**Shelved delivery robot with screen: product brief**

**Who and why**
- Water and power utilities, and city works departments, carry meters and spares by hand from a central store to workshop benches.
- They want an indoor robot that takes the totes round by itself. They buy under framework tenders and keep the robots for years, so worn parts must be replaceable on site.

**Load**
- 150 kg in all.
- At least seven totes, 380 x 270 x 135 mm and 16 kg each, none stacked, taken from either long side between 250 and 1,150 mm above the floor.
- A person may lean on a shelf's edge or push at the screen with 200 N; nothing may break.

**Size and travel**
- At most 850 long, 550 wide and 1,400 mm high; 75 kg empty.
- Turns on the spot in a 900 mm aisle.
- At least 1 m/s on the level, laden; short ramps of 5 degrees; hollows 12 mm deep under it.

**Duty**
- An eight-hour shift on one charge; full again within ten hours.
- Uses the depots' docks: two level sprung contacts, 120 and 140 mm above the floor, 29.2 V, 5 A.
- Indoors, 5 to 35 °C, wet-mopped floors, the odd spilt drink.

**People**
- A touch screen for staff who stand.
- Lights that show its state to both long sides.
- Emergency stops to ISO 13850. Without power it stands still on the ramp, yet one person can free it and push it on the level with 80 N.

**Volume and cost**
- 1,000 a year.
- Works cost up to €6,000; tooling up to €150,000 in all.

**Our shop**
- A medium-sized equipment maker with machining, sheet metal, welding, coating and assembly. Regular suppliers cover plastics, castings, forgings, extrusions, springs, rubber, printed parts and electronics.

# The design

**What the loads ask**

I estimate 60 kg empty and plan with 216 kg gross, which leaves 6 kg for error. A 5 degree ramp pulls back with 216 × 9.81 × sin 5° = 185 N. Rolling takes about 42 N, an estimate, and a gentle 0.3 m/s² takes 65 N. Together that is 292 N at the floor. The 200 N push acts 1,175 mm up.

Seven totes, unstacked, need four shelves with two on each. Two totes side by side take 540 mm; a shelf has 581 mm between its end lips. At a pitch of 192 mm, 173 mm is clear under the next shelf, so a 135 mm tote lifts over the lip. The shelves stand at 310, 502, 694 and 886 mm, and the highest tote ends at 1,021 mm.

**Layout**

| Choice | Taken | Rejected, and why |
|---|---|---|
| Drive | Two wheels at mid-length, castors at the corners | Drive wheels at the rear castors' place: the nose sweeps 2 × (383 + 270) = 1.3 m, over the 900 mm aisle |
| Ground contact | A rocker each side, with drive wheel and rear castor | Springs alone must press 292 / 0.7 = 417 N; an empty robot of 589 N then has 172 N left on four castors and rocks |
| Tower | One wide column at each end | Four corner posts need a further member for the screen, and twice the shelf joints |
| Large covers | Vacuum formed | Three large injection moulds at about €60,000 each, my estimate, pass the tooling limit |

**Getting 292 N out of two wheels**

Each wheel is a hub motor with a 170 mm tyre, rated at 6 N m with a 15 N m peak. The ramp asks 292 × 0.085 / 2 = 12.4 N m while accelerating and 9.6 N m at steady speed. Both lie above the rating, so ramps must be short. At 135 rpm the robot makes 1.2 m/s without gears.

The rocker pivots 205 mm behind the axle and 65 mm ahead of the castor's swivel. With the castor trailing, the wheel gets 91 / 296 = 31% of the pivot's load, so grip grows with cargo. A 45 N spring adds to it, which counts most when empty. The swing of 3.5 degrees each way lets the wheel follow a 14 mm hollow; the foot of the ramp asks 12.

A spring-applied 12 N m brake on each motor holds 2 × 12 / 0.085 = 282 N without current. A hand lever under each side of the skirt lifts it and latches.

**Carrying 150 kg down to the wheels**

Shelves land on bars screwed to the columns. The columns stand on an 8 mm deck plate, and four 16 mm posts take the load to two steel stringers. The rear posts stand over the rocker pivots. With about 850 N on each column, 105 mm beyond the posts, the plate sees 850 × 105 / (210 × 8² / 6) = 40 MPa beside its battery window.

The column's foot screws sit only 13 and 19 mm from its flat face, too short a lever to keep a tower upright. The shelves therefore bolt to both columns and make a ladder frame. A channel welded under each shelf closes a box against twist. Leaning 200 N at 230 mm from the middle gives 46 N m. Half goes to each end: 23 / 0.112 = 205 N on each pair of M5 screws.

Aluminium shelves hold the mass limit. In steel, the four plates alone would add about 19 kg.

**Pieces and processes**

| Pieces | Material | Process, and what it asks |
|---|---|---|
| Pan, stringers, gussets, lugs, rib | S355, 3 mm | Laser, brake, weld, powder; tabs and slots place them |
| Top and deck plates | 6061, 3 and 8 mm | Laser; flat |
| Rockers | 6061, 30 mm | Plasma blank, milled; seat and bore in one set-up |
| Columns | 6063 | Extruded; screw ports and lamp grooves run full length |
| Lamp lenses | Polycarbonate | Extruded, sawn |
| Shelves and carriers | 5052, 3 and 2 mm | Laser, brake, weld, powder |
| Skirts, deck cover | ABS | Vacuum formed, routed; walls lean inward |
| Head shell, bezel, pod | PC-ABS | Injection moulded; draft, even walls |
| Column cap, skirt lugs | ABS | Injection moulded |
| Sensor and camera brackets, battery tray | DC01, 1.5 and 2 mm | Laser, brake, zinc |
| Posts; pivot sleeves | 11SMnPb30; 303 stainless | Turned |

Small moulds pay at 1,000 a year.

**Screen, eyes and lights**

The 10.1 inch screen leans back 25 degrees, with its middle 1,151 mm up. A push of 200 N puts 200 × 0.127 = 25 N m into the neck. Four M8 screws clamp through steel sleeves, so the plastic floor carries no preload.

A laser scanner looks out of the gap between skirt and deck. Cameras sit in a pod below the screen, and ultrasonic pairs in nose and tail. LED strips run up both edges of both columns, facing the long sides.

The stop buttons on the head and the rear column both face the rear, which leaves none for someone ahead of the robot. A third therefore sits on the front column, 820 mm up, well below the camera that looks down. Its nut goes in from the shelves' side, through a 28 mm opening that a plug closes.

**Bought parts, power and leads**

Motors with brakes, castors, battery, driver, computers, sensors, relay and display are bought. The castors are rated at 100 kg; I estimate 81 kg at worst, on a front one, braking with all cargo forward. The pack holds 25.6 × 30 = 768 Wh; at 93 W it lasts 8.3 hours, and 5 A refills it in about six.

The harness crosses the scanner's gap in the shadow of the posts and climbs inside the columns. Head, pod and rear column unplug at three couplers under the deck hatch. The front stop's lead plugs in behind the screen, in series with the head's stop. Motor and brake leads hang slack for the rocker's swing. A bent housing round each tyre keeps spray off the electrics, and foam seals the hatch.

**Assembly and service**

1. Weld and coat the chassis; fit rockers, springs, motors and castors.
2. Fit electronics, top plate and posts.
3. Bolt the columns to the deck plate, set it on the posts, lower the deck cover.
4. Put the battery in through the hatch opening; fit lenses, the columns' stop buttons, pod and head; test, then close the hatch.
5. Fit shelves from the bottom up, then both skirts, screwed from below.

A battery change means taking out the lowest shelf and using a 250 mm driver. A rocker's pivot screw comes out only after the relay, or the contactor and fuse holder, beside it. I accept both for a one-piece deck cover and a compact base.

**Check against the brief**

| Target | Verdict |
|---|---|
| 150 kg; seven totes | Room for eight, two 16 kg totes on a shelf rated 37.5 kg; full load to be tested |
| Totes between 250 and 1,150 mm | Met: 310 to 1,021 |
| 200 N on shelf or screen | Missed when empty, as it tips; strength to be tested; the rear corners of the neck's floor are the weak spot, and the stress there has to be worked out first |
| 850 x 550 x 1,400 mm | Met as drawn: 742 x 500 x 1,238, over pod and stop button; castors further apart make it longer |
| 75 kg empty | 60 kg estimated, up to 75 with ballast, which adds 4% to the ramp's pull; to be weighed |
| Turn in 900 mm | Met as drawn: sweeps about 800; to be worked out again with the castors further apart |
| 1 m/s | 1.2 by motor speed; to be tested laden |
| 5 degree ramp | Within peak torque: 12.4 N m of 15, or 12.9 with ballast; how long the motors bear more than their rating has to be worked out. Grip asks a friction of 292 / (2,119 / 4) = 0.55, and more with the cargo forward, so the stronger springs must be worked out for a wet ramp too, then tested |
| 12 mm hollow | Met: 14 |
| Eight hours; ten-hour charge | 8.3 and about 6 calculated, for a new pack drained flat and without the draw of the safety-rated scanner and its relay; eight hours needs a larger pack, to be tested |
| Dock contacts | Met as drawn: strips centred at 120 and 140 mm; their reach past the contact edge to be tested |
| 5 to 35 °C, wet floor, spills | To be tested |
| Touch screen; lights to both sides | Met as drawn; the lower screen to be tried by standing staff |
| ISO 13850 | To be tested; two buttons face the rear and the third the front; their 30 mm heads hide the 20 mm yellow collars, so each needs a wider yellow disc behind it |
| Stands on the ramp unpowered | Brake torque suffices; it may slide after reversing; grip to be tested |
| Pushed with 80 N | About 42 N estimated; to be tested |
| On-site replacement | To be tested; besides the two awkward jobs above, a drive wheel's clamp screws lie under the top plate and are reached only from the emptied battery bay |
| 1,000 a year | Processes chosen for it |
| €6,000 and €150,000 | Not costed, which must be done before release; formed covers, extrusions and sheet metal serve both |

Weak spots remain. The drive wheels bear only about a quarter of the laden weight, and less in reverse, when the castors trail forward. Ramps are best taken nose first, and after reversing with the cargo forward the parked robot may slide. Stronger rocker springs must hold it; as they lighten the front castors, their force has to be worked out.

Empty, it tips before a push at the head reaches 200 N; pushed backward, the front castors lift at about 90 N. With cargo only on the top shelves, at the rear, peak torque can just lift them too, so the driver must be set to hold every start to the 0.3 m/s² above. Against the push it needs ballast and castors further apart: at 75 kg they must bear more than 200 × 1.175 / 736 = 0.32 m before and behind the centre of gravity. Pushed backward, the frame first rocks 3.5 degrees on the rocker pivots, wherever the castors stand, so the rear ones must go further back still and the suspension's stops must bear the push. Castors trail 26 mm either way, so wheels that reach 183 mm to the side and must bear at 0.32 m sweep 2 × √((320 + 2 × 26 + 37.5)² + 183²) = 897 mm. In a 900 mm aisle that leaves nothing for the rocking or a skirt, so the screen must come lower too; how far has to be worked out.

There is no contact edge and no safety-rated scanner. People walk where it drives, so it needs a safety-rated scanner ahead and, for slow reversing, a contact edge that lets the charging strips reach the dock. The edge goes on the safety relay; the scanner needs a second one that resets itself, or each passer-by would leave the robot waiting for its start button. Stopping distances and cost have to be worked out; the pack has only 768 / 8 − 93 = 3 W to spare. A relay like the present one takes 2 W of that, and the pack fades with age, so it must grow; its capacity and its room in the bay have to be worked out.

The model that follows has none of this yet. I hold back its release for the stance, the screen's height, the springs, the battery, the personnel detection, the stop buttons' yellow discs, the open sums on neck and motors, and the costing.

design.py (build123d, millimetres) builds the pieces and their assembly, and ends with product, the parts list, where each made piece names the folder of its shop programs. Its other words: bodies: what moves as one, the first standing still; joins: how the copies of a body hold; joints: a tree, each at 0 in the pose drawn; holds_by: the pair that keeps a setting, or hand, or load; flexible: thin and springy; stops: copies that meet at the end of a range; rolls: how it runs on the floor; springs: their two ends; cables: drawn only; order: each copy with the way it comes from, and how far; show: about six seconds of the product at work; along: threaded on before the wire is fixed; prop: only held or worked on; carries: the load of its use; yearly: how many are made in a year; spec: the ratings, loads, sizes and flows of such a product; drives: what moves each axis; tools: tool points with their payload. Part 1 of 4:

FILE: design.py
"""Autonomous shelf robot: differential drive, two lit columns, four shelves and a touch screen. It drives toward -y."""

from functools import cache
from math import atan, cos, degrees, radians, sqrt, tan

from build123d import *


# ---- Skirts and deck cover
BASE_W, BASE_L, BASE_CORNER, BASE_BOW = 468, 710, 90, 1300
COVER_WALL = 3
SKIRT_Z, CREASE_Z, LEDGE_Z, COLLAR_Z = 72, 183, 218, 241
CREASE_IN, LEDGE_IN, LEDGE_OPENING, COLLAR_OPENING = 5, 22, 30, 48
CREASE_R, EDGE_R = 12, 6
SEAM_Y, SEAM_GAP = 178, 1
RIM_Z, DECK_Z, RIM_IN, DECK_IN, DECK_R = 243, 280, 15, 17, 5.5
COLUMN_PLAY, WINDOW_PLAY = 0.7, 1.6
HATCH, HATCH_R, HATCH_SEAM, COVER_HOLE = (310, 450), 20, 2, 4
SEAL_WEB, SEAL_DEEP, SEAL_LAP, SEAL_T = 3, 4, 5, 1.5
LUG_X, LUG_L, LUG_H, LUG_BOSS_D, LUG_BOSS_H = 221.5, 36, 20, 8, 14
FRONT_LUGS, REAR_LUGS = (-236, 157), (199, 237)

# ---- Chassis
STEEL = 3
PAD_Z, FLOOR_Z = 96, 49  # underside of the castor pads, top of the well's floor
PAN_Z = PAD_Z + STEEL
PAN_IN, PAN_L, WELL_W, WELL_L, ARCH_L = 6, 659, 304, 270, 296
STRINGER_X, STRINGER_L, STRINGER_FLANGE = 107, 620, 35
TAB_Y, TAB_L, TAB_PLAY = 210, 20, 0.2
SLOT_RELIEF, WALL_GAP = 3, 1  # room for the scatter of the pan's four bends
WELD_NUT_HOLE, WELD_NUT_H, WELD_COLLAR = 10.5, 6.5, 0.9  # DIN 929 M8
BAY_WINDOW, SILL_Z, LEAD_WINDOW, LEAD_WINDOW_Z = (120, 45), 140, (100, 100), 115
GUSSET_L, GUSSET_H, GUSSET_TOE = 72, 96, 8
CROSS_RIB_L, CROSS_RIB_H, CROSS_RIB_TABS = 298, 24, 180
HOUSING_T, HOUSING_W, HOUSING_Z, HOUSING_FOOT, HOUSING_SCREWS, CORNER_GAP = 2, 64, 190, 15, (22, 310), 0.5
HOUSING_X, HOUSING_L = WELL_W / 2 + CORNER_GAP, ARCH_L - 2 * (HOUSING_T + CORNER_GAP)
TOP_Z, TOP_T, TOP_IN = 211, 3, 25
PLATE_Z, PLATE_T, PLATE_IN, PLATE_WINDOW = 244, 8, 21, (210, 320)
BAY, BAY_R, BAY_LID, BAY_LID_T, BAY_SCREWS = (184, 280), 10, (200, 310), 2, (140, 296)
POST_X, POST_D, POST_L, POST_BORE, POST_PLAY = 126, 16, PLATE_Z - TOP_Z, 8.5, 1
BOLT_ROWS = (-270, -205, 205, 270)  # posts on the inner rows leave the scanner 230 degrees
GROMMET_X, GROMMET_FRONT_Y, GROMMET_REAR_Y = 158, -187, 225  # in the posts' shadows
GROMMETS = [(x, y) for y in (GROMMET_FRONT_Y, GROMMET_REAR_Y) for x in (GROMMET_X, -GROMMET_X)]
GROMMET_D, PAN_GROMMET = 20, (22, -270)  # the bore passes a USB or RJ45 plug
COVER_PILLARS, HATCH_PILLARS = (336, 240), (250, 300)
CLEAR = {2: 2.4, 3: 3.4, 4: 4.5, 5: 5.5, 6: 6.6, 8: 9}  # ISO 273, medium
PITCH = {2: 0.4, 3: 0.5, 4: 0.7, 5: 0.8, 6: 1, 8: 1.25, 10: 1.5}
PILOT = {2.2: 1.7, 2.9: 2.3, 3.5: 2.8, 3.9: 3.1}  # for tapping screws
ACCESS_D = 10
SUNK_D = 18  # ISO 10642 M8

# ---- Wheels and suspension
WHEEL_D, WHEEL_W, TRACK = 170, 50, 380
AXLE_Z = WHEEL_D / 2
AXLE_D, AXLE_FLATS, AXLE_BORE = 17, 14, 8
RIM_D, MAGNET_D, STATOR_D, STACK_W, TEETH, POLES = 138, 128, 120, 24, 27, 30
BEARING_D, BEARING_W, BEARING_SPAN = 35, 10, 28  # 6003-2RS
BRAKE_D, BRAKE_W, BRAKE_GAP, BRAKE_HUB_D, BRAKE_HUB_L, BRAKE_NOTCH = 94, 18, 1, 40, 7, (16, 96)
BRAKE_ROOM, LEVER_EYE, LEVER_L, LEVER_W, LEVER_T, LEVER_Z, LEVER_THROW, GRIP_D, GRIP_L = 5, (64, 48), 112, 16, 4, 12, 18, 12, 54
CASTOR_X, FRONT_CASTOR_Y, REAR_CASTOR_Y = 152, -275, 270
CASTOR_D, CASTOR_W, CASTOR_TREAD, CASTOR_TRAIL = 75, 62, 21.5, 26
CASTOR_PLATE, CASTOR_SEAT, CASTOR_RACE, CASTOR_HOLES, CASTOR_PIN = 60, 2, 7, 46, 10
CASTOR_PAD, CASTOR_PAD_T, CASTOR_WINDOW = (76, 64), 5, (82, 72)
BUFFER_D, BUFFER_TIP, BUFFER_H, BUFFER_PLATE, BUFFER_STUD, DROOP_BUFFER_Y = 20, 17, 10, 2, 18, 75
ROCKER_X, ROCKER_W, ROCKER_R, SWING = CASTOR_X - CASTOR_HOLES / 2, 30, 8, 3.5
ROCKER_NOSE, ROCKER_RISE, ROCKER_BELLY, ROCKER_KNEE, BELLY_GAP = -65, (40, 105), (35, 55), (95, 122), 2.5
ROCKER_TOP, ROCKER_ARM, ROCKER_FOOT = 136, 105, PAD_Z + CASTOR_PAD_T
HUB_W, HUB_L = 28, 32  # the rocker's hub is faced on both sides, so the plate's thickness doesn't set the end float
FIXTURE_HOLES = ((50, 82), (REAR_CASTOR_Y, 118))
PIVOT_Y, PIVOT_Z, PIVOT_HOLE = BOLT_ROWS[2], 120, 10.2  # the frame's rear tipping edge: under the rear posts, well behind the cargo's centre
PIVOT_LUG_X, PIVOT_LUG, PIVOT_LUG_H, PIVOT_BORE = 146, 48, 41, 24  # the fork is 2 wider than what is lowered into it
BUSH_BORE, BUSH_D, BUSH_L, BUSH_FLANGE, BUSH_FLANGE_T = 16, 18, 12, 24, 1  # ISO 3547
JOURNAL_D, SLEEVE_HEAD_D, END_PLAY = BUSH_BORE - 0.04, PIVOT_BORE - 0.05, 0.2
JOURNAL_L = HUB_W / 2 + BUSH_FLANGE_T + END_PLAY
INNER_SLEEVE_L, OUTER_SLEEVE_L = ROCKER_X - STRINGER_X - STEEL, PIVOT_LUG_X + STEEL + 1 - ROCKER_X
SPRING_Y, SPRING_D, SPRING_WIRE, SPRING_COILS, SPRING_FREE, SPRING_L = -50, 25, 2, 6, 70, 50  # 45 N as fitted, 10 N when the wheel hangs
SPIGOT_D, SPIGOT_L, SPRING_POST_TAP = 19, 24, 16
CAP_L, CAP_T, CLAMP_SCREWS, CLAMP_TAP, CLAMP_GAP = 56, 12, 36, 20, 0.5
LEAD_IN, AXLE_PLAY = 0.5, 0.06
CAP_Z = AXLE_Z + AXLE_FLATS / 2
SEAT_Z = CAP_Z - CLAMP_GAP
SPRING_POST_L = TOP_Z - STEEL - SEAT_Z - SPRING_L
WHEEL_TRAVEL = PIVOT_Y * tan(radians(SWING))

# ---- Columns and shelves
COLUMN_Y, COLUMN_W, COLUMN_EDGE, COLUMN_DEEP, COLUMN_R = 294, 210, 26, 38, 2.5
FOOT_Z, COLUMN_TOP = PLATE_Z + PLATE_T, 1048
COLUMN_L, PILLAR_L = COLUMN_TOP - FOOT_Z, DECK_Z - COVER_WALL - FOOT_Z
COLUMN_BOW = ((COLUMN_W / 2) ** 2 + (COLUMN_DEEP - COLUMN_EDGE) ** 2) / (2 * (COLUMN_DEEP - COLUMN_EDGE))
COLUMN_WALL, THREAD_PAD = 2.5, 7.5
WEB_PORT, END_PORT, PORT_D, PORT_BOSS_D, PORT_SLIT, PORT_TAP = (30, 19), (88, 13), 6.8, 13, 3.4, 20
MOUTH_W, CHAMBER_W, BED_W, GROOVE_STEP, GROOVE_DEEP = 15, 19, 12, 2, 8
LENS_CROWN, LENS_PLAY, LENS_WALL = 2, 0.5, 1.5
LENS_L = COLUMN_TOP - DECK_Z - 2 * LENS_PLAY
LAMPS, LAMP_PITCH, STRIP_W, STRIP_Z = 23, 1000 / 30, 10, 268
INLET_D, INLET_SPAN, INLET_Z = 20, 24, 265
WALL_HOLE_DEEP, PAD_HOLE_DEEP = 6, 12
SHELF_W, SHELF_T, SHELF_CORNER, SHELF_LIP, SHELF_END, LIP_R = 500, 3, 65, 7.5, 19, 4
SHIM_T, SHIM_H = 1, 16  # picked from 0.5 to 1.5 to fill the gap between the columns
SHELF_L = 2 * COLUMN_Y - SHIM_T
SHELF_Z, SHELF_PITCH, SHELVES = 310, 192, 4
LEVELS = [SHELF_Z + k * SHELF_PITCH for k in range(SHELVES)]
HOLE_LEVELS = [*LEVELS, SHELF_Z + 1.5 * SHELF_PITCH]
FIXING_X, SHELF_ROW, REST_ROW = (-62, -50, 50, 62), 11, -9
CARRIER_W, CARRIER_L, CARRIER_H, CARRIER_T = 144, 554, 16, 2
REST_T, REST_H = 12, 15
TOP_CAP_END, TOP_CAP_H, TOP_CAP_WALL, TOP_CAP_R, TOP_CAP_DRAFT = 6, 27, 2, 1.5, 0.4
CAP_COVE_R, CAP_CORNER_R, CAP_ROOT_R = TOP_CAP_WALL / 2, 1.5, TOP_CAP_WALL / 4  # inside: under the roof, between the walls, and round ribs and hooks
HOOK_X, HOOK_T, HOOK_W, HOOK_L, BARB, BARB_Z = END_PORT[0] + 2.7, 2, 3, 16, 1.3, -12  # it catches 0.6 and lets go over 45 degrees
CATCH_D, CATCH_Z, CAP_RIBS, CAP_RIB_T, CAP_PLAY = 5, -13, 40, 1.1, 0.4

# ---- Head and pod
HEAD_W, HEAD_H, HEAD_DEEP, HEAD_CORNER, HEAD_BACK_R, HEAD_DRAFT = 278, 195, 50, 22, 10, 3
HEAD_Y, HEAD_Z, HEAD_TILT = -340, 1151, 25
WALL, BEZEL_DEEP, BEZEL_R = 2.5, 8, 3.5
LAP, LAP_PLAY, NECK_T, NECK_COVE_R = 2, 0.25, 3.5, 2.5
NECK_LEAN, NECK_FLARE, NECK_H, NECK_R, NECK_BLEND = 7, 10, 126, 4, 5
NECK_SLEEVE_D, NECK_SLEEVE_LEAD_IN = 13, 0.3
GLASS = (221, 137)  # 10.1 inch, 16:10
PANEL, PANEL_DEEP, PANEL_EARS, PANEL_EAR_T = (232, 148), 9, (160, 160), 1
WELL_GRID, WELL_FLOOR, WELL_D, BOSS_D = (236, 160), 16, 7, 6
STOP_AT, SPEAKER_AT, SPEAKER_D, SPEAKER_H, REAR_STOP_Z = (70, 62), (-70, 62), 40, 5.5, 1010
STOP_DRILL = 16.5  # the next stock drill over the 16.2 panel hole of IEC 60947-5-1
FRONT_STOP_Z, REACH_D = 820, 28  # the front stop's nut goes in through an opening toward the shelves
STOP_D, STOP_COLLAR, STOP_BARREL, STOP_DEEP, STOP_TRAVEL, STOP_NUT_Z = 16, 20, 9.5, 17, 4, 2
SWITCH_D, SWITCH_BEZEL, SWITCH_DEEP, SWITCH_TABS, SWITCH_TAB, POWER_SWITCH_Z, RELEASE_Z = 20, 23, 14, 7, (0.8, 4.8, 8), 850, 930
BUTTON_UP, BUTTON_DEEP, BUTTON_D = -34, 19, 8
BUTTON_L = 16
HEAD_WINDOW, HARNESS_Y, HARNESS_D, HARNESS_RELIEF_D, HARNESS_SPAN = (42, 16), 314, 16, 18, 22
BRACKET_T, HEAD_FOOT, HEAD_HEEL, HEAD_PLATE_W, HEAD_PLATE_DEEP, HEAD_WINDOW_UP = 2, (200, 25), 5, 128, 42, -66
KEY_SLOT, KEY_SLOT_UP = (48, 16), -32
POD_TOP, POD_H, POD_W, POD_FACE_W, POD_R = 1044, 86, 140, 112, 4.5
POD_BROW, POD_CHIN = (-40, -2.5), (-52, -57)
PANE, SLOT_PANE, PANE_T, PANE_R, PANE_PLAY, PANE_LEDGE = (98, 43), (72, 12), 1.5, 3, 0.3, 2
POD_BOSS_X, POD_BOSS_Z, POD_BOSS_D = 50, 973, 7
GATE_POCKET_W, GATE_POCKET_DEEP = 24, 1
EYE_T, EYE_PLATE_W, EYE_PLATE_TOP, EYE_TAB_IN, EYE_EARS, EYE_Z = 2, 86, 1037, 13.5, 76, 1014
EYE_SCREWS, EYE_LEAD_X, EYE_LEADS_Z, EYE_RELIEF_D, EYE_TAB_L, EYE_PLUG_HOLE = ((10, 997), (10, 1032)), -16, (1021, 997), 24, 12, 16

# ---- Nose and tail
SONAR_Z, SONAR_SPAN, SONAR_D = 169, 26, 16
INSERT_Z, INSERT, INSERT_DEEP, INSERT_R, LENS_D = 117, (61, 43), 23.5, 4, 18
STRAP_Y, STRAP_W, STRAP_T, STRAP_Z = -308, 36, 3, 10
STRAP_SCREW, STRAP_CORE_D, STRAP_TRAIL = (0, STRAP_Y + 14), 1, 25
END_Y, END_FOOT, END_SCREW_IN = 330, 23, 16
NOSE_W, NOSE_H, NOSE_SCREWS, SONAR_EARS, INSERT_BOSSES = 80, 83, 60, 58, 42
TAIL_W, TAIL_SCREWS, TAIL_WINDOW = 124, 100, (82, 36)
DOCK_Z, DOCK, DOCK_DEEP, DOCK_R, DOCK_BOSSES = 142, (116, 72), 20, 6, 96
CONTACT, CONTACT_ROWS, CONTACT_SCREWS = (80, 10, 4), (-2, -22), 56
TAIL_SONAR, JACK_AT, JACK_D, JACK_FLATS, JACK_L = (0, 20), (45, 20), 12, 11, 14
SLEEVE_D, SLEEVE_L, TERMINAL_T, TERMINAL_L = 6, 4, 0.8, 16

# ---- Electrics
BATTERY, TRAY_T, TRAY_L, TRAY_H, BAND_W, BAND_SCREWS = (170, 220, 145), 1.5, 262, 14, 25, (110, 246)
BATTERY_PLAY, FOAM_L, FOAM_T, FOAM_FITTED = 1, 200, 6, 4
CLIP_Y, CLIP_Z, CLIP_D, CLIP_T, CLIP_SCREW, CLIP_GRIP = 115, 180, 6, 1.2, 11, 2.6
BRAKE_LEAD_UP, BRAKE_LEAD_X, BRAKE_SADDLE_Y, BRAKE_SADDLE_Z = 36, 90, 138, 140
MOTOR_SLACK, BRAKE_SLACK = (50, 80), (65, 100)  # y and z where these leads hang lowest
LOFT_X, LOFT_Y, RAIL_X, LAMP_RAIL_X, RAIL_Y = 96, 151, 146, 182, 90  # the harness passes beside the battery's way out
SCANNER_Y, SCANNER_Z, SCANNER_W, SCANNER_D, SCANNER_H, SCANNER_HOLES = -272, 180, 54, 48, 61, 40
MOUNT_W, MOUNT_FEET, MOUNT_SCREWS = 104, 144, 128
EAR_T, PLUG_L = 2, 8
COMPUTER, COMPUTER_AT, COMPUTER_EARS = (120, 90, 44), (0, -191), (152, 0)
DRIVER, DRIVER_AT, DRIVER_EARS = (130, 80, 32), (0, 186), (146, 0)
CONTACTOR, CONTACTOR_AT, CONTACTOR_EARS = (36, 50, 36), (-176, 196), (0, 66)
FUSE, FUSE_AT, FUSE_EARS = (20, 50, 20), (-205, 196), (0, 66)
RELAY, RELAY_AT, RELAY_EARS = (56, 52, 40), (186, 196), (0, 66)
GYRO, GYRO_AT, GYRO_EARS = (30, 22, 12), (-185, -170), (42, 0)
AERIAL_AT, AERIAL_FOOT = (203, -278), 14
FLOOR_EYE, FLOOR_EYE_AT, FLOOR_EYE_EARS = (110, 46, 18), (0, -220), (130, 0)
TABLET, TABLET_EARS = (100, 70, 18), (114, 0)
COUPLER, COUPLER_EARS, COUPLER_PITCH = (44, 24, 20), (0, 52), 14
COUPLERS = {"head": Pos(132, 0), "data": Pos(-62, -192) * Rot(0, 0, 90), "rear": Pos(-62, 196) * Rot(0, 0, 90)}
BOARD_T, BOARD_R, STANDOFF_L, STANDOFF_D, XT60_PITCH = 1.6, 3, 10, 4.2, 7.2
BOARD_Z = PAD_Z + STANDOFF_L
POWER_BOARD, POWER_AT, POWER_HOLES = (196, 76), (0, 268), (150, 66)
CONTROL_BOARD, CONTROL_AT, CONTROL_HOLES = (62, 84), (179, -196), (52, 74)
BOARD_COVER, BOARD_COVER_T, BOARD_COVER_X, BOARD_COVER_Z = (73, 91, 28), 1, 214, BOARD_Z + BOARD_T + PILLAR_L
RISER_X, DROP_X, CROSSING_Z = 84, 124, 158  # where leads rise to a bay window, fall behind it, and cross its sill

# ---- Cargo
PAYLOAD_KG = 150
SHELF_KG = PAYLOAD_KG / SHELVES
TOTE, TOTE_H, TOTE_NEST, TOTE_RIM, TOTE_WALL = (380, 270), 135, 5, 9, 2
TOTES = ((-22, -137, LEVELS[3]), (-22, 137, LEVELS[3]), (-22, 137, LEVELS[3] + TOTE_H - TOTE_NEST), (-28, 0, LEVELS[2]))
MAT, MAT_AT = (230, 420, 3), (58, -8)

# Each socket: where it sits on its unit, and the way it faces
UP, DOWN, LEFT, RIGHT, BACK, AHEAD = (0, 0, 1), (0, 0, -1), (1, 0, 0), (-1, 0, 0), (0, 1, 0), (0, -1, 0)
BATTERY_PORTS = {name: ((x, BATTERY[1] / 2, 120), BACK) for name, x in (("plus", -30), ("minus", -10), ("switch", 10), ("data", 30))}
COMPUTER_PORTS = {
    **{name: ((COMPUTER[0] / 2, y, 26), LEFT) for name, y in (("left aerial", -33), ("serial", -12), ("supply", 28))},
    **{name: ((-COMPUTER[0] / 2, y, 26), RIGHT) for name, y in (("right aerial", -33), ("ahead", -14), ("down", 2), ("head", 18), ("gyro", 34))},
    **{name: ((x, -COMPUTER[1] / 2, 26), AHEAD) for name, x in (("nose", -22), ("scanner", 0), ("floor", PAN_GROMMET[0]))},
}
DRIVER_PORTS = {name: ((x, y, DRIVER[2]), UP) for name, x, y in (("left", 45, -29), ("right", -45, -29), ("plus", -55, -6), ("minus", -55, 8), ("board", -55, 22), ("can", 30, 24), ("battery", 30, 4), ("stop", 55, 8), ("brake", 55, 24))}
CONTACTOR_PORTS = {name: ((x, y, CONTACTOR[2]), UP) for name, x, y in (("in", 6, 17), ("out", 0, -17), ("precharge", 11, -6), ("coil", 11, 6), ("mirror", -11, 0))}
FUSE_PORTS = {name: ((0, y, FUSE[2]), UP) for name, y in (("in", -17), ("board", 0), ("out", 17))}
RELAY_PORTS = {name: ((x, y, RELAY[2]), UP) for name, x, y in (("drive", -20, -18), ("feedback", -20, -5), ("supply", -20, 8), ("rear", -4, 8), ("reset", 20, -18), ("head", 20, 8))}
GYRO_PORTS = {"data": ((0, 0, GYRO[2]), UP)}
NOSE_EYE, NOSE_EYE_PORTS = (26, 22, 12), {"data": ((0, 0, 12), UP)}
FLOOR_EYE_PORTS = {"data": ((PAN_GROMMET[0], FLOOR_EYE[1] / 2, FLOOR_EYE[2] / 2 + 1), BACK)}
TABLET_PORTS = {
    **{name: ((x, -TABLET[1] / 2, 12), AHEAD) for name, x in (("net", -7), ("supply", 8))},
    **{name: ((x, TABLET[1] / 2, 12), BACK) for name, x in (("speaker", -30), ("display", 20))},
}
EYE_PORTS = [{"data": ((EYE_LEAD_X, up, 0), DOWN)} for up in (EYE_LEADS_Z[0] - EYE_Z, 0)]
COUPLER_PORTS = {(end, k): (((k - 1) * COUPLER_PITCH, s * COUPLER[1] / 2, INLET_Z - FOOT_Z), (0, s, 0)) for end, s in (("base", 1), ("tower", -1)) for k in range(3)}
POWER_SOCKETS = {
    "battery": (-87, -20), "jack": (-87, 0), "dock": (-87, 20), "control": (-32, -32), "computer": (-19, -31), "head": (-6, -31),
    "precharge": (52, 28), "coil": (64, 24), "left brake": (89, -28), "right brake": (89, -13), "relay": (89, 1), "release": (89, 13), "driver": (89, 24),
}
CONTROL_SOCKETS = {"supply": (-24, 22), "can": (-24, 7.5), "serial": (-24, -7), "sonar": (-24, -23), "tail sonar": (-3, -37), **{f"lamp {k + 1}": (24, 21 - 14 * k) for k in range(4)}}

ON, UNDER = (Align.CENTER, Align.CENTER, Align.MIN), (Align.CENTER, Align.CENTER, Align.MAX)
SIDES = (1, -1)
HEAD = Pos(0, HEAD_Y, HEAD_Z) * Rot(90 - HEAD_TILT, 0, 0)
POD = Pos(0, -COLUMN_Y - COLUMN_DEEP, POD_TOP)


# ======== Shared sketches and bodies


def grid(span, centre=(0, 0)):
    """The two or four corners of a centred hole pattern."""
    return list(dict.fromkeys((centre[0] + i * span[0] / 2, centre[1] + j * span[1] / 2) for j in (-1, 1) for i in SIDES))


def beside(points, distance):
    """An open polyline moved to its left."""
    points = [Vector(*p) for p in points]
    normals = [Vector(a.Y - b.Y, b.X - a.X).normalized() for a, b in zip(points, points[1:])]
    return [p + (m + n) * (distance / (1 + m.dot(n))) for p, m, n in zip(points, [normals[0], *normals], [*normals, normals[-1]])]


def bent(thickness, *corners):
    """Section of a bent sheet that lies left of the corners; the inner radius is one thickness."""
    near, far = [Vector(*c) for c in corners], beside(corners, thickness)
    with BuildSketch() as section:
        Polygon(*near, *far[::-1], align=None)
        for k in range(1, len(near) - 1):
            turns_left = (near[k] - near[k - 1]).cross(near[k + 1] - near[k]).Z > 0
            for corner, outer in ((near[k], turns_left), (far[k], not turns_left)):
                fillet(section.vertices().sort_by_distance(corner)[0], thickness * (1 + outer))
    return section.sketch


def rounded(size, radius, grow=0):
    with BuildSketch() as outline:
        RectangleRounded(size[0] + 2 * grow, size[1] + 2 * grow, radius + grow)
    return outline.sketch


def circles(d, points):
    with BuildSketch() as pattern:
        with Locations(*points):
            Circle(d / 2)
    return pattern.sketch


def turned(*points):
    """A solid of revolution from (radius, z) corners."""
    with BuildPart() as solid:
        with BuildSketch(Plane.XZ):
            Polygon(*points, align=None)
        revolve(axis=Axis.Z)
    return solid.part


def ring(outside, bore, high):
    with BuildPart() as tube:
        Cylinder(outside / 2, high, align=ON)
        Hole(bore / 2)
    return tube.part


def pilot(d, deep):
    """A cored hole for a tapping screw, with draft; its mouth is at z = 0."""
    r = PILOT[d] / 2 + 0.04
    return turned((0, 0), (r, 0), (r - deep * tan(radians(0.6)), deep), (0, deep))


def level(edges, z):
    return [e for e in edges if all(abs(e.position_at(t).Z - z) < 0.01 for t in (0, 0.5, 1))]


@cache
def plan(inset):
    """The base seen from above: straight sides, bowed ends, round corners."""
    with BuildSketch() as outline:
        Rectangle(BASE_W - 2 * inset, 2 * BASE_L)
        for end in SIDES:
            with Locations((0, end * (BASE_L / 2 - BASE_BOW))):
                Circle(BASE_BOW - inset, mode=Mode.INTERSECT)
        fillet(outline.vertices(), BASE_CORNER - inset)
    return outline.sketch


# Rows of a cover: inset from the plan, height over its lower edge, edge radius
CREASE_ROW = (CREASE_IN, CREASE_Z - SKIRT_Z, CREASE_R)
COLLAR_IN = CREASE_IN + (LEDGE_IN - CREASE_IN) * (COLLAR_Z - CREASE_Z) / (LEDGE_Z - CREASE_Z)
FRONT_ROWS = ((0, 0, 0), CREASE_ROW, (LEDGE_IN, LEDGE_Z - SKIRT_Z, EDGE_R))
REAR_ROWS = ((0, 0, 0), CREASE_ROW, (COLLAR_IN, COLLAR_Z - SKIRT_Z, EDGE_R))
DECK_ROWS = ((RIM_IN, 0, 0), (DECK_IN, DECK_Z - RIM_Z, DECK_R))


@cache
def hull(rows, wall=0, below=0):
    """The solid under a cover's outer face, or with a wall the room inside it."""
    line = beside([*(row[:2] for row in rows), (BASE_CORNER, rows[-1][1])], -wall)[:-1]
    line[0] += (line[0] - line[1]) * (below / (line[1].Y - line[0].Y))
    with BuildPart() as body:
        loft([Pos(0, 0, p.Y) * plan(p.X) for p in line], ruled=True)
        for p, row in zip(line[1:], rows[1:]):
            fillet(level(body.edges(), p.Y), row[2] - wall)
    return body.part


@cache
def column_outline(grow=0, corner=COLUMN_R):
    """A column's section without its grooves: flat toward the shelves at y = 0, bowed outside."""
    with BuildSketch() as outline:
        with Locations((0, -grow)):
            Rectangle(COLUMN_W + 2 * grow, 2 * COLUMN_DEEP, align=(Align.CENTER, Align.MIN))
        with Locations((0, COLUMN_DEEP - COLUMN_BOW)):
            Circle(COLUMN_BOW + grow, mode=Mode.INTERSECT)
        if corner + grow > 0:
            fillet(outline.vertices(), corner + grow)
    return outline.sketch


def sag(x):
    """How far a column's bowed face falls back from its crown."""
    return COLUMN_BOW - sqrt(COLUMN_BOW**2 - x**2)


COLUMNS = [Rot(0, 0, turn) * Pos(0, COLUMN_Y) for turn in (180, 0)]
PORTS = [(side * x, y) for x, y in (END_PORT, WEB_PORT) for side in SIDES]
FOOT_SCREWS = [(x, end * (COLUMN_Y + y)) for end in (-1, 1) for x, y in PORTS]
NECK_SCREWS = FOOT_SCREWS[:4]
BOLTS = [(side * POST_X, y) for y in BOLT_ROWS for side in SIDES]
POSTS, PLATE_SCREWS = BOLTS[2:6], BOLTS[:2] + BOLTS[6:]
PILLARS = grid(COVER_PILLARS) + grid(HATCH_PILLARS)
CASTORS = [(side * CASTOR_X, y) for y in (FRONT_CASTOR_Y, REAR_CASTOR_Y) for side in SIDES]
BUFFERS = [(side * ROCKER_X, y, z) for y, z in ((DROOP_BUFFER_Y, FLOOR_Z), (SPRING_Y, SEAT_Z)) for side in SIDES]
SPRINGS = grid((2 * ROCKER_X, 0), (0, SPRING_Y))
HOUSING_HOLES = [p for side in SIDES for p in grid(HOUSING_SCREWS, (side * (HOUSING_X + HOUSING_W / 2), 0))]
AERIALS = grid((2 * AERIAL_AT[0], 0), (0, AERIAL_AT[1]))
CASTOR_SCREWS = [p for centre in CASTORS for p in grid((CASTOR_HOLES, CASTOR_HOLES), centre)]
FRONT_CASTOR_SCREWS = CASTOR_SCREWS[:8]
ROCKER_SCREWS, PAD_SCREWS = ([p for p in CASTOR_SCREWS[8:] if (abs(p[0]) < CASTOR_X) == inner] for inner in (True, False))
COUPLER_SCREWS = [tuple((place * Pos(*p)).position)[:2] for place in COUPLERS.values() for p in grid(COUPLER_EARS)]
LUGS = [(side * LUG_X, y) for y in (*FRONT_LUGS, *REAR_LUGS) for side in SIDES]
STANDOFFS = [*grid(POWER_HOLES, POWER_AT), *grid(CONTROL_HOLES, CONTROL_AT)]
UNIT_SCREWS = [
    *grid(COMPUTER_EARS, COMPUTER_AT), *grid(DRIVER_EARS, DRIVER_AT), *grid(CONTACTOR_EARS, CONTACTOR_AT),
    *grid(FUSE_EARS, FUSE_AT), *grid(RELAY_EARS, RELAY_AT), *grid(GYRO_EARS, GYRO_AT), *grid((MOUNT_SCREWS, 0), (0, SCANNER_Y)),
    *grid((NOSE_SCREWS, 0), (0, END_SCREW_IN - END_Y)), *grid((TAIL_SCREWS, 0), (0, END_Y - END_SCREW_IN)),
]
UNDER_SCREWS = [*grid(FLOOR_EYE_EARS, FLOOR_EYE_AT), STRAP_SCREW]


# ======== Covers of the base


def make_front_skirt():
    with BuildPart() as skirt:
        add(hull(FRONT_ROWS))
        add(hull(FRONT_ROWS, COVER_WALL, 1), mode=Mode.SUBTRACT)
        extrude(Pos(0, 0, LEDGE_Z - SKIRT_Z) * plan(LEDGE_OPENING), 2 * COVER_WALL, both=True, mode=Mode.SUBTRACT)
        split(bisect_by=Plane.XZ.offset(SEAM_GAP / 2 - SEAM_Y), keep=Keep.TOP)
        nose = Plane.XZ.offset(END_Y)
        extrude(nose * circles(SONAR_D + WINDOW_PLAY, grid((SONAR_SPAN, 0), (0, SONAR_Z - SKIRT_Z))), 30, mode=Mode.SUBTRACT)
        extrude(nose * Pos(0, INSERT_Z - SKIRT_Z) * rounded(INSERT, INSERT_R, WINDOW_PLAY / 2), 30, mode=Mode.SUBTRACT)
    return skirt.part


def make_rear_skirt():
    with BuildPart() as skirt:
        add(hull(REAR_ROWS))
        add(hull(REAR_ROWS, COVER_WALL, 1), mode=Mode.SUBTRACT)
        extrude(Pos(0, 0, COLLAR_Z - SKIRT_Z) * plan(COLLAR_OPENING), 2 * COVER_WALL, both=True, mode=Mode.SUBTRACT)
        split(bisect_by=Plane.XZ.offset(-SEAM_GAP / 2 - SEAM_Y), keep=Keep.BOTTOM)
        extrude(Plane.XZ.offset(-END_Y) * Pos(0, DOCK_Z - SKIRT_Z) * rounded(DOCK, DOCK_R, WINDOW_PLAY / 2), -30, mode=Mode.SUBTRACT)
    return skirt.part


def make_skirt_lug():
    lean = CREASE_IN / (CREASE_Z - SKIRT_Z)
    reach = BASE_W / 2 - lean * (PAN_Z - SKIRT_Z) - COVER_WALL - LUG_X - 0.02
    with BuildPart() as lug:
        extrude(Pos(reach - COVER_WALL / 2, 0) * rounded((COVER_WALL, LUG_L), 1), LUG_H, taper=degrees(atan(lean)))
        extrude(circles(LUG_BOSS_D, [(0, 0)]), LUG_BOSS_H, taper=1)
        with BuildSketch():
            Rectangle(reach - COVER_WALL / 2, 2.2, align=(Align.MIN, Align.CENTER))
        extrude(amount=LUG_BOSS_H - 1, taper=1)
        add(pilot(3.9, LUG_BOSS_H), mode=Mode.SUBTRACT)
    return lug.part


def make_deck_cover():
    top = Pos(0, 0, DECK_Z - RIM_Z)
    with BuildPart() as cover:
        add(hull(DECK_ROWS))
        add(hull(DECK_ROWS, COVER_WALL, 1), mode=Mode.SUBTRACT)
        for place in COLUMNS:
            extrude(top * place * column_outline(COLUMN_PLAY), 2 * COVER_WALL, both=True, mode=Mode.SUBTRACT)
        for opening in (rounded(HATCH, HATCH_R), circles(COVER_HOLE, grid(COVER_PILLARS))):
            extrude(top * opening, 2 * COVER_WALL, both=True, mode=Mode.SUBTRACT)
    return cover.part


def make_deck_hatch():  # under the lowest shelf, over the battery, the posts' screws and the tower's plugs
    with BuildPart() as hatch:
        extrude(rounded(HATCH, HATCH_R, -HATCH_SEAM), -COVER_WALL)
        extrude(circles(COVER_HOLE, grid(HATCH_PILLARS)), -COVER_WALL, mode=Mode.SUBTRACT)
    return hatch.part


def make_hatch_seal():  # drawn free; the seam squeezes its web by a third, and its head laps hatch and cover
    with BuildPart() as seal:
        extrude(rounded(HATCH, HATCH_R, SEAL_WEB - HATCH_SEAM), -SEAL_DEEP)
        chamfer(seal.edges().group_by(Axis.Z)[0], SEAL_WEB / 2)
        extrude(rounded(HATCH, HATCH_R, -HATCH_SEAM), -SEAL_DEEP, mode=Mode.SUBTRACT)
        extrude(rounded(HATCH, HATCH_R, SEAL_LAP), SEAL_T)
        extrude(rounded(HATCH, HATCH_R, -HATCH_SEAM - SEAL_LAP), SEAL_T, mode=Mode.SUBTRACT)
    return seal.part


# ======== Chassis


def make_chassis_pan():
    wall, low = WELL_L / 2 + STEEL, FLOOR_Z - STEEL - PAD_Z
    with BuildPart() as pan:
        extrude(Plane.YZ * bent(STEEL, (-PAN_L / 2, 0), (-wall, 0), (-wall, low), (wall, low), (wall, 0), (PAN_L / 2, 0)), BASE_W / 2, both=True)
        with BuildSketch():
            add(plan(PAN_IN))
            with GridLocations(BASE_W, 0, 2, 1):  # wheel arches
                Rectangle(BASE_W - WELL_W, ARCH_L, mode=Mode.SUBTRACT)
            with GridLocations(WELL_W, 0, 2, 1):
                RectangleRounded(*BRAKE_NOTCH, 5, mode=Mode.SUBTRACT)
            with Locations(*grid((2 * CASTOR_X, 0), (0, REAR_CASTOR_Y))):
                RectangleRounded(*CASTOR_WINDOW, 5, mode=Mode.SUBTRACT)
            for y, play in ((TAB_Y, TAB_PLAY), (-TAB_Y, SLOT_RELIEF)):  # the rear slots alone place the stringers lengthwise
                with Locations(*grid((2 * STRINGER_X + STEEL, 0), (0, y))):
                    Rectangle(STEEL + TAB_PLAY, TAB_L + play, mode=Mode.SUBTRACT)
            with Locations(*grid((2 * PIVOT_LUG_X + STEEL, 0), (0, PIVOT_Y))):
                Rectangle(STEEL + TAB_PLAY, TAB_L + TAB_PLAY, mode=Mode.SUBTRACT)
            with Locations(*grid((2 * (STRINGER_X + STEEL) + GUSSET_L, 0), (0, FRONT_CASTOR_Y)), *grid((CROSS_RIB_TABS, 0), (0, PIVOT_Y))):
                Rectangle(TAB_L + TAB_PLAY, STEEL + TAB_PLAY, mode=Mode.SUBTRACT)
            for d, points in ((CLEAR[5], FRONT_CASTOR_SCREWS), (CLEAR[6], [p[:2] for p in BUFFERS[:2]]), (CLEAR[4], LUGS + AERIALS), (STANDOFF_D, STANDOFFS), (GROMMET_D, [PAN_GROMMET])):
                add(circles(d, points), mode=Mode.SUBTRACT)
            add(circles(3, [*UNIT_SCREWS, *UNDER_SCREWS, *HOUSING_HOLES, *grid(BAND_SCREWS)]), mode=Mode.SUBTRACT)  # M3
        extrude(amount=PAD_Z, both=True, mode=Mode.INTERSECT)
    return pan.part


def make_stringer():
    high, low = TOP_Z - PAN_Z, FLOOR_Z - PAN_Z
    with BuildPart() as stringer:
        extrude(Plane.XZ * bent(STEEL, (STRINGER_FLANGE, high), (0, high), (0, low)), STRINGER_L / 2, both=True)
        with BuildSketch(Plane.YZ) as web:
            Rectangle(STRINGER_L, high, align=(Align.CENTER, Align.MIN))
            Rectangle(2 * TAB_Y - TAB_L, 2 * WALL_GAP, mode=Mode.SUBTRACT)  # clear of the bends, so that the welding clamps draw the pan onto both seats
            with Locations((0, low)):
                Rectangle(WELL_L - 2 * WALL_GAP, high - low, align=(Align.CENTER, Align.MIN))
            chamfer(web.vertices().group_by(Axis.Y)[0], 2 * STEEL)
            with GridLocations(2 * TAB_Y, 0, 2, 1):
                Rectangle(TAB_L, 2 * STEEL - 1)
            with Locations(*grid((2 * TAB_Y, 0), (0, SILL_Z - PAN_Z))):
                RectangleRounded(*BAY_WINDOW, 10, align=(Align.CENTER, Align.MIN), mode=Mode.SUBTRACT)
            with Locations((0, LEAD_WINDOW_Z - PAN_Z)):
                RectangleRounded(*LEAD_WINDOW, 10, mode=Mode.SUBTRACT)
            add(circles(CLEAR[4], grid((2 * CLIP_Y, 0), (0, CLIP_Z + CLIP_SCREW - PAN_Z))), mode=Mode.SUBTRACT)
            add(circles(PIVOT_HOLE, grid((2 * PIVOT_Y, 0), (0, PIVOT_Z - PAN_Z))), mode=Mode.SUBTRACT)
        extrude(amount=STRINGER_FLANGE, mode=Mode.INTERSECT)
        flange = Pos(-STRINGER_X, 0, high)
        extrude(flange * circles(WELD_NUT_HOLE, BOLTS[::2]), -STEEL, mode=Mode.SUBTRACT)
        extrude(flange * circles(ACCESS_D + 2, grid((0, CLAMP_SCREWS), (ROCKER_X, 0))), -STEEL, mode=Mode.SUBTRACT)
        extrude(flange * circles(CLEAR[6], grid((0, 2 * SPRING_Y), (ROCKER_X, 0))), -STEEL, mode=Mode.SUBTRACT)
        with BuildSketch(Plane(flange)):  # a key reaches the inner screws of a front or a rear castor
            with Locations(*grid((0, REAR_CASTOR_Y - FRONT_CASTOR_Y), (ROCKER_X, 0))):
                with GridLocations(0, CASTOR_HOLES, 1, 2):
                    SlotCenterToCenter(-FRONT_CASTOR_Y - REAR_CASTOR_Y, ACCESS_D, rotation=90)
        extrude(amount=-STEEL, mode=Mode.SUBTRACT)
    return stringer.part


def make_gusset():  # leads a front castor's load into the stringer
    with BuildPart() as gusset:
        with BuildSketch():
            Polygon((0, GUSSET_TOE), (GUSSET_TOE, 0), (GUSSET_L, 0), (GUSSET_L, GUSSET_TOE), (GUSSET_TOE, GUSSET_H), (0, GUSSET_H), align=None)
            with Locations((GUSSET_L / 2, 0)):
                Rectangle(TAB_L, 2 * STEEL - 1)
        extrude(amount=STEEL)
    return gusset.part


def make_cross_rib():  # under the pan, it carries both pivot lugs
    tip, root = CROSS_RIB_L / 2, STRINGER_X + STEEL
    with BuildPart() as rib:
        with BuildSketch():
            Polygon((-tip, 0), (-tip, -GUSSET_TOE), (-root, -CROSS_RIB_H), (root, -CROSS_RIB_H), (tip, -GUSSET_TOE), (tip, 0), align=None)
            with GridLocations(CROSS_RIB_TABS, 0, 2, 1):
                Rectangle(TAB_L, 2 * STEEL - 1)
        extrude(amount=STEEL)
    return rib.part


def canopy(t, wide, long, ends, side, foot=0):
    """A bent roof with its top at z = 0: a wall hangs from each end, with or without a foot, and a third at x = 0 closes the corners."""
    leg = [(long / 2 + foot, -ends)] * bool(foot) + [(long / 2, -ends), (long / 2, 0)]
    relief = 3 * t
    with BuildPart() as roof:
        extrude(Plane.YZ.offset(t + CORNER_GAP) * bent(t, *leg, *((-y, z) for y, z in leg[::-1])), wide - t - CORNER_GAP)
        Box(t, long, side, align=(Align.MIN, Align.CENTER, Align.MAX))
        Box(relief, long, relief, align=(Align.MIN, Align.CENTER, Align.MAX), mode=Mode.SUBTRACT)
        extrude(Plane.XZ * bent(t, (relief, 0), (0, 0), (0, -relief)), long / 2 - relief, both=True)
    return roof.part


def make_wheel_housing():  # it shuts the tyre off from the electrics; its feet lap the pan from below
    ends, side = HOUSING_Z - PAD_Z, HOUSING_Z - FLOOR_Z + STEEL
    with BuildPart() as housing:
        add(canopy(HOUSING_T, HOUSING_W, HOUSING_L, ends, side, HOUSING_FOOT))
        with BuildSketch(Plane.YZ):  # the brake rides in this arch
            SlotCenterPoint((0, -side), (0, AXLE_Z + WHEEL_TRAVEL - HOUSING_Z), BRAKE_D + 2 * BRAKE_ROOM)
        extrude(amount=HOUSING_T, mode=Mode.SUBTRACT)
        extrude(Pos(HOUSING_W / 2, 0, -ends) * circles(CLEAR[3] + CORNER_GAP, grid(HOUSING_SCREWS)), -HOUSING_T, mode=Mode.SUBTRACT)
    return housing.part


def make_board_cover():  # a roof over the control board, open to the stringer for the leads
    with BuildPart() as cover:
        add(canopy(BOARD_COVER_T, *BOARD_COVER, BOARD_COVER[2]))
        extrude(circles(CLEAR[3], grid(CONTROL_HOLES, (BOARD_COVER_X - CONTROL_AT[0], 0))), -BOARD_COVER_T, mode=Mode.SUBTRACT)
    return cover.part


def make_top_plate():
    with BuildPart() as plate:
        with BuildSketch():
            add(plan(TOP_IN))
            RectangleRounded(*BAY, BAY_R, mode=Mode.SUBTRACT)
            for d, points in ((POST_D + POST_PLAY, POSTS), (CLEAR[8], PLATE_SCREWS), (ACCESS_D + 2, SPRINGS), (GROMMET_D, GROMMETS), (SCANNER_D + 4, [(0, SCANNER_Y)])):
                add(circles(d, points), mode=Mode.SUBTRACT)
            add(circles(3, grid(BAY_SCREWS)), mode=Mode.SUBTRACT)  # M3
        extrude(amount=TOP_T)
    return plate.part


def make_bay_lid():
    with BuildPart() as lid:
        extrude(rounded(BAY_LID, 1.5 * BAY_R), BAY_LID_T)
        extrude(circles(CLEAR[3], grid(BAY_SCREWS)), BAY_LID_T, mode=Mode.SUBTRACT)
    return lid.part


def make_post():  # it stands on the stringer, so that the top plate carries no cargo
    with BuildPart() as post:
        Cylinder(POST_D / 2, POST_L, align=ON)
        chamfer(post.edges().sort_by(Axis.Z)[0], LEAD_IN)
        Hole(POST_BORE / 2)
    return post.part


def make_deck_plate():
    with BuildPart() as plate:
        with BuildSketch():
            add(plan(PLATE_IN))
            RectangleRounded(*PLATE_WINDOW, 2 * BAY_R, mode=Mode.SUBTRACT)
            for d, points in ((CLEAR[8], POSTS), (GROMMET_D + 4, GROMMETS), (3, PILLARS + COUPLER_SCREWS)):
                add(circles(d, points), mode=Mode.SUBTRACT)
        extrude(amount=PLATE_T)
        with Locations(*[Pos(x, y) * Rot(180, 0, 0) for x, y in FOOT_SCREWS]):
            CounterSinkHole(CLEAR[8] / 2, SUNK_D / 2, counter_sink_angle=90)
    return plate.part


def make_battery_tray():
    half = BATTERY[0] / 2 + BATTERY_PLAY + TRAY_T
    with BuildPart() as tray:
        extrude(Plane.XZ * bent(TRAY_T, (-half, TRAY_H), (-half, 0), (half, 0), (half, TRAY_H)), TRAY_L / 2, both=True)
        extrude(circles(CLEAR[3], grid(BAND_SCREWS)), TRAY_T, mode=Mode.SUBTRACT)
    return tray.part


def make_battery_strap():
    half, high = BATTERY[1] / 2 + BATTERY_PLAY, BATTERY[2] + FOAM_FITTED
    with BuildPart() as strap:
        extrude(Plane.YZ * bent(TRAY_T, (-TRAY_L / 2, 0), (-half, 0), (-half, high), (half, high), (half, 0), (TRAY_L / 2, 0)), BAND_W / 2, both=True)
        extrude(circles(CLEAR[3], grid((0, BAND_SCREWS[1]))), TRAY_T, mode=Mode.SUBTRACT)
    return strap.part


def make_battery_pad():  # drawn free; the strap squeezes it by a third
    with BuildPart() as pad:
        Box(BAND_W, FOAM_L, FOAM_T, align=UNDER)
    return pad.part


def make_scanner_mount():
    half, high = MOUNT_W / 2 - BRACKET_T, SCANNER_Z - PAN_Z - BRACKET_T
    with BuildPart() as mount:
        extrude(Plane.XZ * bent(BRACKET_T, (-MOUNT_FEET / 2, 0), (-half, 0), (-half, high), (half, high), (half, 0), (MOUNT_FEET / 2, 0)), SCANNER_W / 2, both=True)
        with BuildSketch():
            add(circles(CLEAR[3], grid((MOUNT_SCREWS, 0)) + grid((SCANNER_HOLES, SCANNER_HOLES))))
            with Locations((0, SCANNER_W / 2)):  # the mount draws out from under the scanner's plug
                SlotCenterToCenter(SCANNER_W, GROMMET_D, rotation=90)
        extrude(amount=high + BRACKET_T, mode=Mode.SUBTRACT)
    return mount.part


def end_bracket(width, screws):
    """An angle whose outer face looks to -y."""
    with BuildPart() as bracket:
        extrude(Plane.YZ * bent(BRACKET_T, (0, NOSE_H), (0, 0), (END_FOOT, 0)), width / 2, both=True)
        fillet(bracket.edges().filter_by(Axis.Y).group_by(Axis.Z)[-1], 4)
        extrude(circles(CLEAR[3], grid((screws, 0), (0, END_SCREW_IN))), BRACKET_T, mode=Mode.SUBTRACT)
    return bracket.part


def make_nose_bracket():
    low, high = (0, INSERT_Z - PAN_Z), (0, SONAR_Z - PAN_Z)
    with BuildPart() as bracket:
        add(end_bracket(NOSE_W, NOSE_SCREWS))
        for d, points in ((LENS_D, [low]), (CLEAR[3], grid((INSERT_BOSSES, 0), low)), (SONAR_D, [high]), (2, grid((SONAR_EARS, 0), high))):
            extrude(Plane.XZ * circles(d, points), -BRACKET_T, mode=Mode.SUBTRACT)
    return bracket.part

def make_tail_bracket():
    middle = Plane.XZ * Pos(0, DOCK_Z - PAN_Z)
    with BuildPart() as bracket:
        add(end_bracket(TAIL_W, TAIL_SCREWS))
        extrude(middle * Pos(0, sum(CONTACT_ROWS) / 2) * rounded(TAIL_WINDOW, 4), -BRACKET_T, mode=Mode.SUBTRACT)
        for d, points in ((CLEAR[3], grid((DOCK_BOSSES, 0))), (SONAR_D, [TAIL_SONAR, JACK_AT]), (2, grid((SONAR_EARS, 0), TAIL_SONAR))):
            extrude(middle * circles(d, points), -BRACKET_T, mode=Mode.SUBTRACT)
    return bracket.part


def cup_body(size, radius, deep, wall=0):
    with BuildPart() as body:
        extrude(rounded(size, radius, -wall), deep - wall, taper=1)
        fillet(body.edges().group_by(Axis.Z)[-1], 0.8)
    return body.part


def cup(size, radius, deep, bosses):
    """A moulded cup with two screw bosses, open at z = 0."""
    with BuildPart() as shell:
        add(cup_body(size, radius, deep))
        add(cup_body(size, radius, deep, WALL), mode=Mode.SUBTRACT)
        with GridLocations(bosses, 0, 2, 1):
            Cone(BOSS_D / 2 - 0.3, BOSS_D / 2, deep - 1, align=ON)
            add(pilot(2.9, deep - WALL), mode=Mode.SUBTRACT)
    return shell.part


def make_nose_insert():
    with BuildPart() as insert:
        add(cup(INSERT, INSERT_R, INSERT_DEEP, INSERT_BOSSES))
        Hole(LENS_D / 2)
    return insert.part


CONTACT_HOLES = [p for up in CONTACT_ROWS for p in grid((CONTACT_SCREWS, 0), (0, up))]


def jack_neck(play=0):
    with BuildSketch() as outline:
        Circle((JACK_D + play) / 2)
        Rectangle(2 * JACK_D, JACK_FLATS + play, mode=Mode.INTERSECT)
    return outline.sketch


def make_contact_carrier():
    with BuildPart() as carrier:
        add(cup(DOCK, DOCK_R, DOCK_DEEP, DOCK_BOSSES))
        with BuildSketch():
            add(circles(CLEAR[3], CONTACT_HOLES))
            add(circles(SLEEVE_D + 0.6, [(0, up) for up in CONTACT_ROWS]))
            add(circles(SONAR_D + WINDOW_PLAY, grid((SONAR_SPAN, 0), TAIL_SONAR)))
            with Locations(JACK_AT):
                add(jack_neck(0.3))
        extrude(amount=DOCK_DEEP, mode=Mode.SUBTRACT)
    return carrier.part


def make_charging_strip():
    with BuildPart() as strip:
        with BuildSketch():
            SlotOverall(*CONTACT[:2])
            add(circles(3, [(0, 0), *grid((CONTACT_SCREWS, 0))]), mode=Mode.SUBTRACT)  # M3
        extrude(amount=CONTACT[2])
    return strip.part


def board(size, holes):
    with BuildPart() as bare:
        extrude(rounded(size, BOARD_R), BOARD_T)
        extrude(circles(3.2, grid(holes)), BOARD_T, mode=Mode.SUBTRACT)
    return bare.part


def make_power_board():
    return board(POWER_BOARD, POWER_HOLES)


def make_control_board():
    return board(CONTROL_BOARD, CONTROL_HOLES)


# ======== Suspension: on each side one rocker carries the drive wheel and the rear castor, and a spring presses the wheel down


def sole(y, over):
    """A point of the rocker's underside that stays so far over the well's floor when the wheel hangs."""
    return y, PIVOT_Z + (FLOOR_Z + over - PIVOT_Z) / cos(radians(SWING)) + (PIVOT_Y - y) * tan(radians(SWING))


def rocker_outline():
    """The side view, without the axle's seat."""
    toe, heel = REAR_CASTOR_Y - CASTOR_PAD[1] / 2, REAR_CASTOR_Y + CASTOR_PAD[1] / 2
    under = [sole(ROCKER_BELLY[0], BELLY_GAP), sole(ROCKER_BELLY[1], BUFFER_H), sole(ROCKER_KNEE[0], BUFFER_H), (ROCKER_KNEE[1], ROCKER_ARM), (toe - ROCKER_R, ROCKER_ARM)]
    over = [(ROCKER_RISE[1], ROCKER_TOP), (ROCKER_RISE[0], SEAT_Z)]
    nose, foot = [(ROCKER_NOSE, SEAT_Z), sole(ROCKER_NOSE, BELLY_GAP)], [(toe, ROCKER_FOOT), (heel, ROCKER_FOOT), (heel, ROCKER_TOP)]
    with BuildSketch() as outline:
        Polygon(*nose, *under, *foot, *over, align=None)
        for corners, radius in ((under + over, ROCKER_R), (nose + foot, ROCKER_R / 4)):
            fillet([outline.vertices().sort_by_distance(corner)[0] for corner in corners], radius)
    return outline.sketch


def make_rocker():
    with BuildPart() as rocker:
        with BuildSketch(Plane.YZ):
            add(rocker_outline())
            SlotCenterPoint((0, SEAT_Z), (0, AXLE_Z), AXLE_D + AXLE_PLAY, mode=Mode.SUBTRACT)
            add(circles(BUSH_D, [(PIVOT_Y, PIVOT_Z)]), mode=Mode.SUBTRACT)  # H7
            add(circles(CLEAR[6], FIXTURE_HOLES), mode=Mode.SUBTRACT)
        extrude(amount=ROCKER_W / 2, both=True)
        with Locations(*[(side * ROCKER_W / 2, PIVOT_Y, PIVOT_Z) for side in SIDES]):
            Box(ROCKER_W - HUB_W, HUB_L, 2 * HUB_L, mode=Mode.SUBTRACT)
        chamfer(rocker.edges().filter_by(GeomType.CIRCLE).filter_by(lambda edge: abs(edge.radius - BUSH_D / 2) < 0.01), 2 * LEAD_IN)
        with Locations((0, 0, SEAT_Z)):
            with GridLocations(0, CLAMP_SCREWS, 1, 2):
                CounterBoreHole(PORT_D / 2, 4, CLAMP_TAP)  # M8
        with Locations((0, SPRING_Y, SEAT_Z)):
            Hole(3)  # M6 for the buffer, which also centres the spring
        with Locations((0, REAR_CASTOR_Y, ROCKER_TOP)):
            with GridLocations(0, CASTOR_HOLES, 1, 2):
                Hole(CLEAR[5] / 2)
    return rocker.part


def make_axle_cap():  # it bears on the axle's flat, which takes the torque of motor and brake
    with BuildPart() as cap:
        Box(ROCKER_W, CAP_L, CAP_T, align=ON)
        extrude(circles(CLEAR[8], grid((0, CLAMP_SCREWS))), CAP_T, mode=Mode.SUBTRACT)
    return cap.part


def make_castor_pad():
    with BuildPart() as pad:
        extrude(rounded(CASTOR_PAD, 4), CASTOR_PAD_T)
        with GridLocations(CASTOR_HOLES, CASTOR_HOLES, 2, 2):
            Hole(CLEAR[5] / 2)
    return pad.part


def make_pivot_lug(bore=PIVOT_BORE):  # the outer sleeve slides in its bore, so the fork's width needn't be exact
    with BuildPart() as lug:
        with BuildSketch() as outline:
            Rectangle(PIVOT_LUG, PIVOT_LUG_H, align=(Align.CENTER, Align.MIN))
            fillet(outline.vertices().group_by(Axis.Y)[-1], PAN_Z + PIVOT_LUG_H - PIVOT_Z)
            Rectangle(TAB_L, 2 * STEEL - 1)
            add(circles(bore, [(0, PIVOT_Z - PAN_Z)]), mode=Mode.SUBTRACT)  # H7
        extrude(amount=STEEL)
    return lug.part


def pivot_sleeve(length):
    """The pivot screw clamps two of these tip to tip against the stringer, and the bushes turn on them."""
    with BuildPart() as sleeve:
        Cylinder(SLEEVE_HEAD_D / 2, length - JOURNAL_L, align=ON)
        chamfer(sleeve.edges().sort_by(Axis.Z)[-1], LEAD_IN)
        Cylinder(JOURNAL_D / 2, length, align=ON)
        chamfer(sleeve.edges().sort_by(Axis.Z)[-1], LEAD_IN)
        Hole(PIVOT_HOLE / 2)
    return sleeve.part


def make_pivot_sleeve():
    return pivot_sleeve(INNER_SLEEVE_L)


def make_outer_pivot_sleeve():  # it goes in through the lug
    return pivot_sleeve(OUTER_SLEEVE_L)


def make_rocker_spring():
    return ring(SPRING_D, SPRING_D - 2 * SPRING_WIRE, SPRING_L)


def make_spring_post():  # it hangs from the stringer's flange: the spring bears on its shoulder, and the rocker's buffer meets its tip
    with BuildPart() as post:
        Cylinder(SPRING_D / 2, SPRING_POST_L, align=ON)
        Cylinder(SPIGOT_D / 2, SPIGOT_L, align=UNDER)
        chamfer(post.edges().sort_by(Axis.Z)[0], 2 * LEAD_IN)
        with Locations((0, 0, SPRING_POST_L)):
            CounterBoreHole(3 - PITCH[6] / 2, 3, SPRING_POST_TAP, SPRING_POST_TAP + 3 * PITCH[6])  # M6
    return post.part


# ======== Columns and shelves


@cache
def column_section():
    back = COLUMN_W / 2 - GROOVE_DEEP - COLUMN_WALL
    with BuildSketch() as voids:
        add(column_outline(-COLUMN_WALL))
        Rectangle(2 * back, 4 * COLUMN_DEEP, mode=Mode.INTERSECT)
        with GridLocations(2 * WEB_PORT[0], 0, 2, 1):
            Rectangle(COLUMN_WALL, 4 * COLUMN_DEEP, mode=Mode.SUBTRACT)
        with GridLocations(sum(FIXING_X[2:]), 0, 2, 1):  # pads for the shelf screws
            Trapezoid(32, THREAD_PAD, 55, align=(Align.CENTER, Align.MIN), mode=Mode.SUBTRACT)
        add(circles(PORT_BOSS_D, PORTS), mode=Mode.SUBTRACT)
        with Locations(*grid((2 * back, 0), (0, END_PORT[1]))):
            Rectangle(PORT_BOSS_D, 6, mode=Mode.SUBTRACT)
        fillet(voids.vertices(), 0.3)
        add(circles(PORT_D, PORTS))
        for (x, y), way in zip(PORTS, (-1, 1, 1, -1)):
            with Locations((x + way * PORT_BOSS_D / 3, y)):
                Rectangle(PORT_BOSS_D / 2, PORT_SLIT)
    with BuildSketch() as section:
        add(column_outline())
        add(voids.sketch, mode=Mode.SUBTRACT)
        with Locations((0, COLUMN_EDGE / 2)):
            with GridLocations(COLUMN_W, 0, 2, 1):
                Rectangle(2 * GROOVE_DEEP, BED_W, mode=Mode.SUBTRACT)
                Rectangle(2 * GROOVE_STEP, MOUTH_W, mode=Mode.SUBTRACT)
            with GridLocations(COLUMN_W - 3 * GROOVE_STEP, 0, 2, 1):
                Rectangle(GROOVE_STEP, CHAMBER_W, mode=Mode.SUBTRACT)
    return section.sketch


# Holes as (x, height over the foot) in a column's own frame; the front column stands turned about
SHELF_HOLES = [(x, z + row - FOOT_Z) for z in HOLE_LEVELS for row in (SHELF_ROW, REST_ROW) for x in FIXING_X]
INLETS = grid((INLET_SPAN, 0), (0, INLET_Z - FOOT_Z))
POD_HOLES = grid((2 * POD_BOSS_X, 0), (0, POD_BOSS_Z - FOOT_Z))
EYE_PILOTS = [(-x, z - FOOT_Z) for x, z in EYE_SCREWS]
EYE_HOLES = [(-EYE_LEAD_X, z - FOOT_Z) for z in EYE_LEADS_Z]
REAR_STOP_HOLE, FRONT_STOP_HOLE = ((0, z - FOOT_Z) for z in (REAR_STOP_Z, FRONT_STOP_Z))
SWITCH_HOLES = [(0, z - FOOT_Z) for z in (POWER_SWITCH_Z, RELEASE_Z)]
OUTER_FACE = Plane.XZ.offset(-COLUMN_DEEP)


@cache
def column():
    with BuildPart() as bar:
        extrude(column_section(), COLUMN_L)
        extrude(circles(8, PORTS), PORT_TAP, mode=Mode.SUBTRACT)  # M8
        extrude(Plane.XZ * circles(5, SHELF_HOLES), -PAD_HOLE_DEEP, mode=Mode.SUBTRACT)  # M5
        extrude(Plane.XZ * circles(INLET_D, INLETS), -WALL_HOLE_DEEP, mode=Mode.SUBTRACT)
    return bar.part
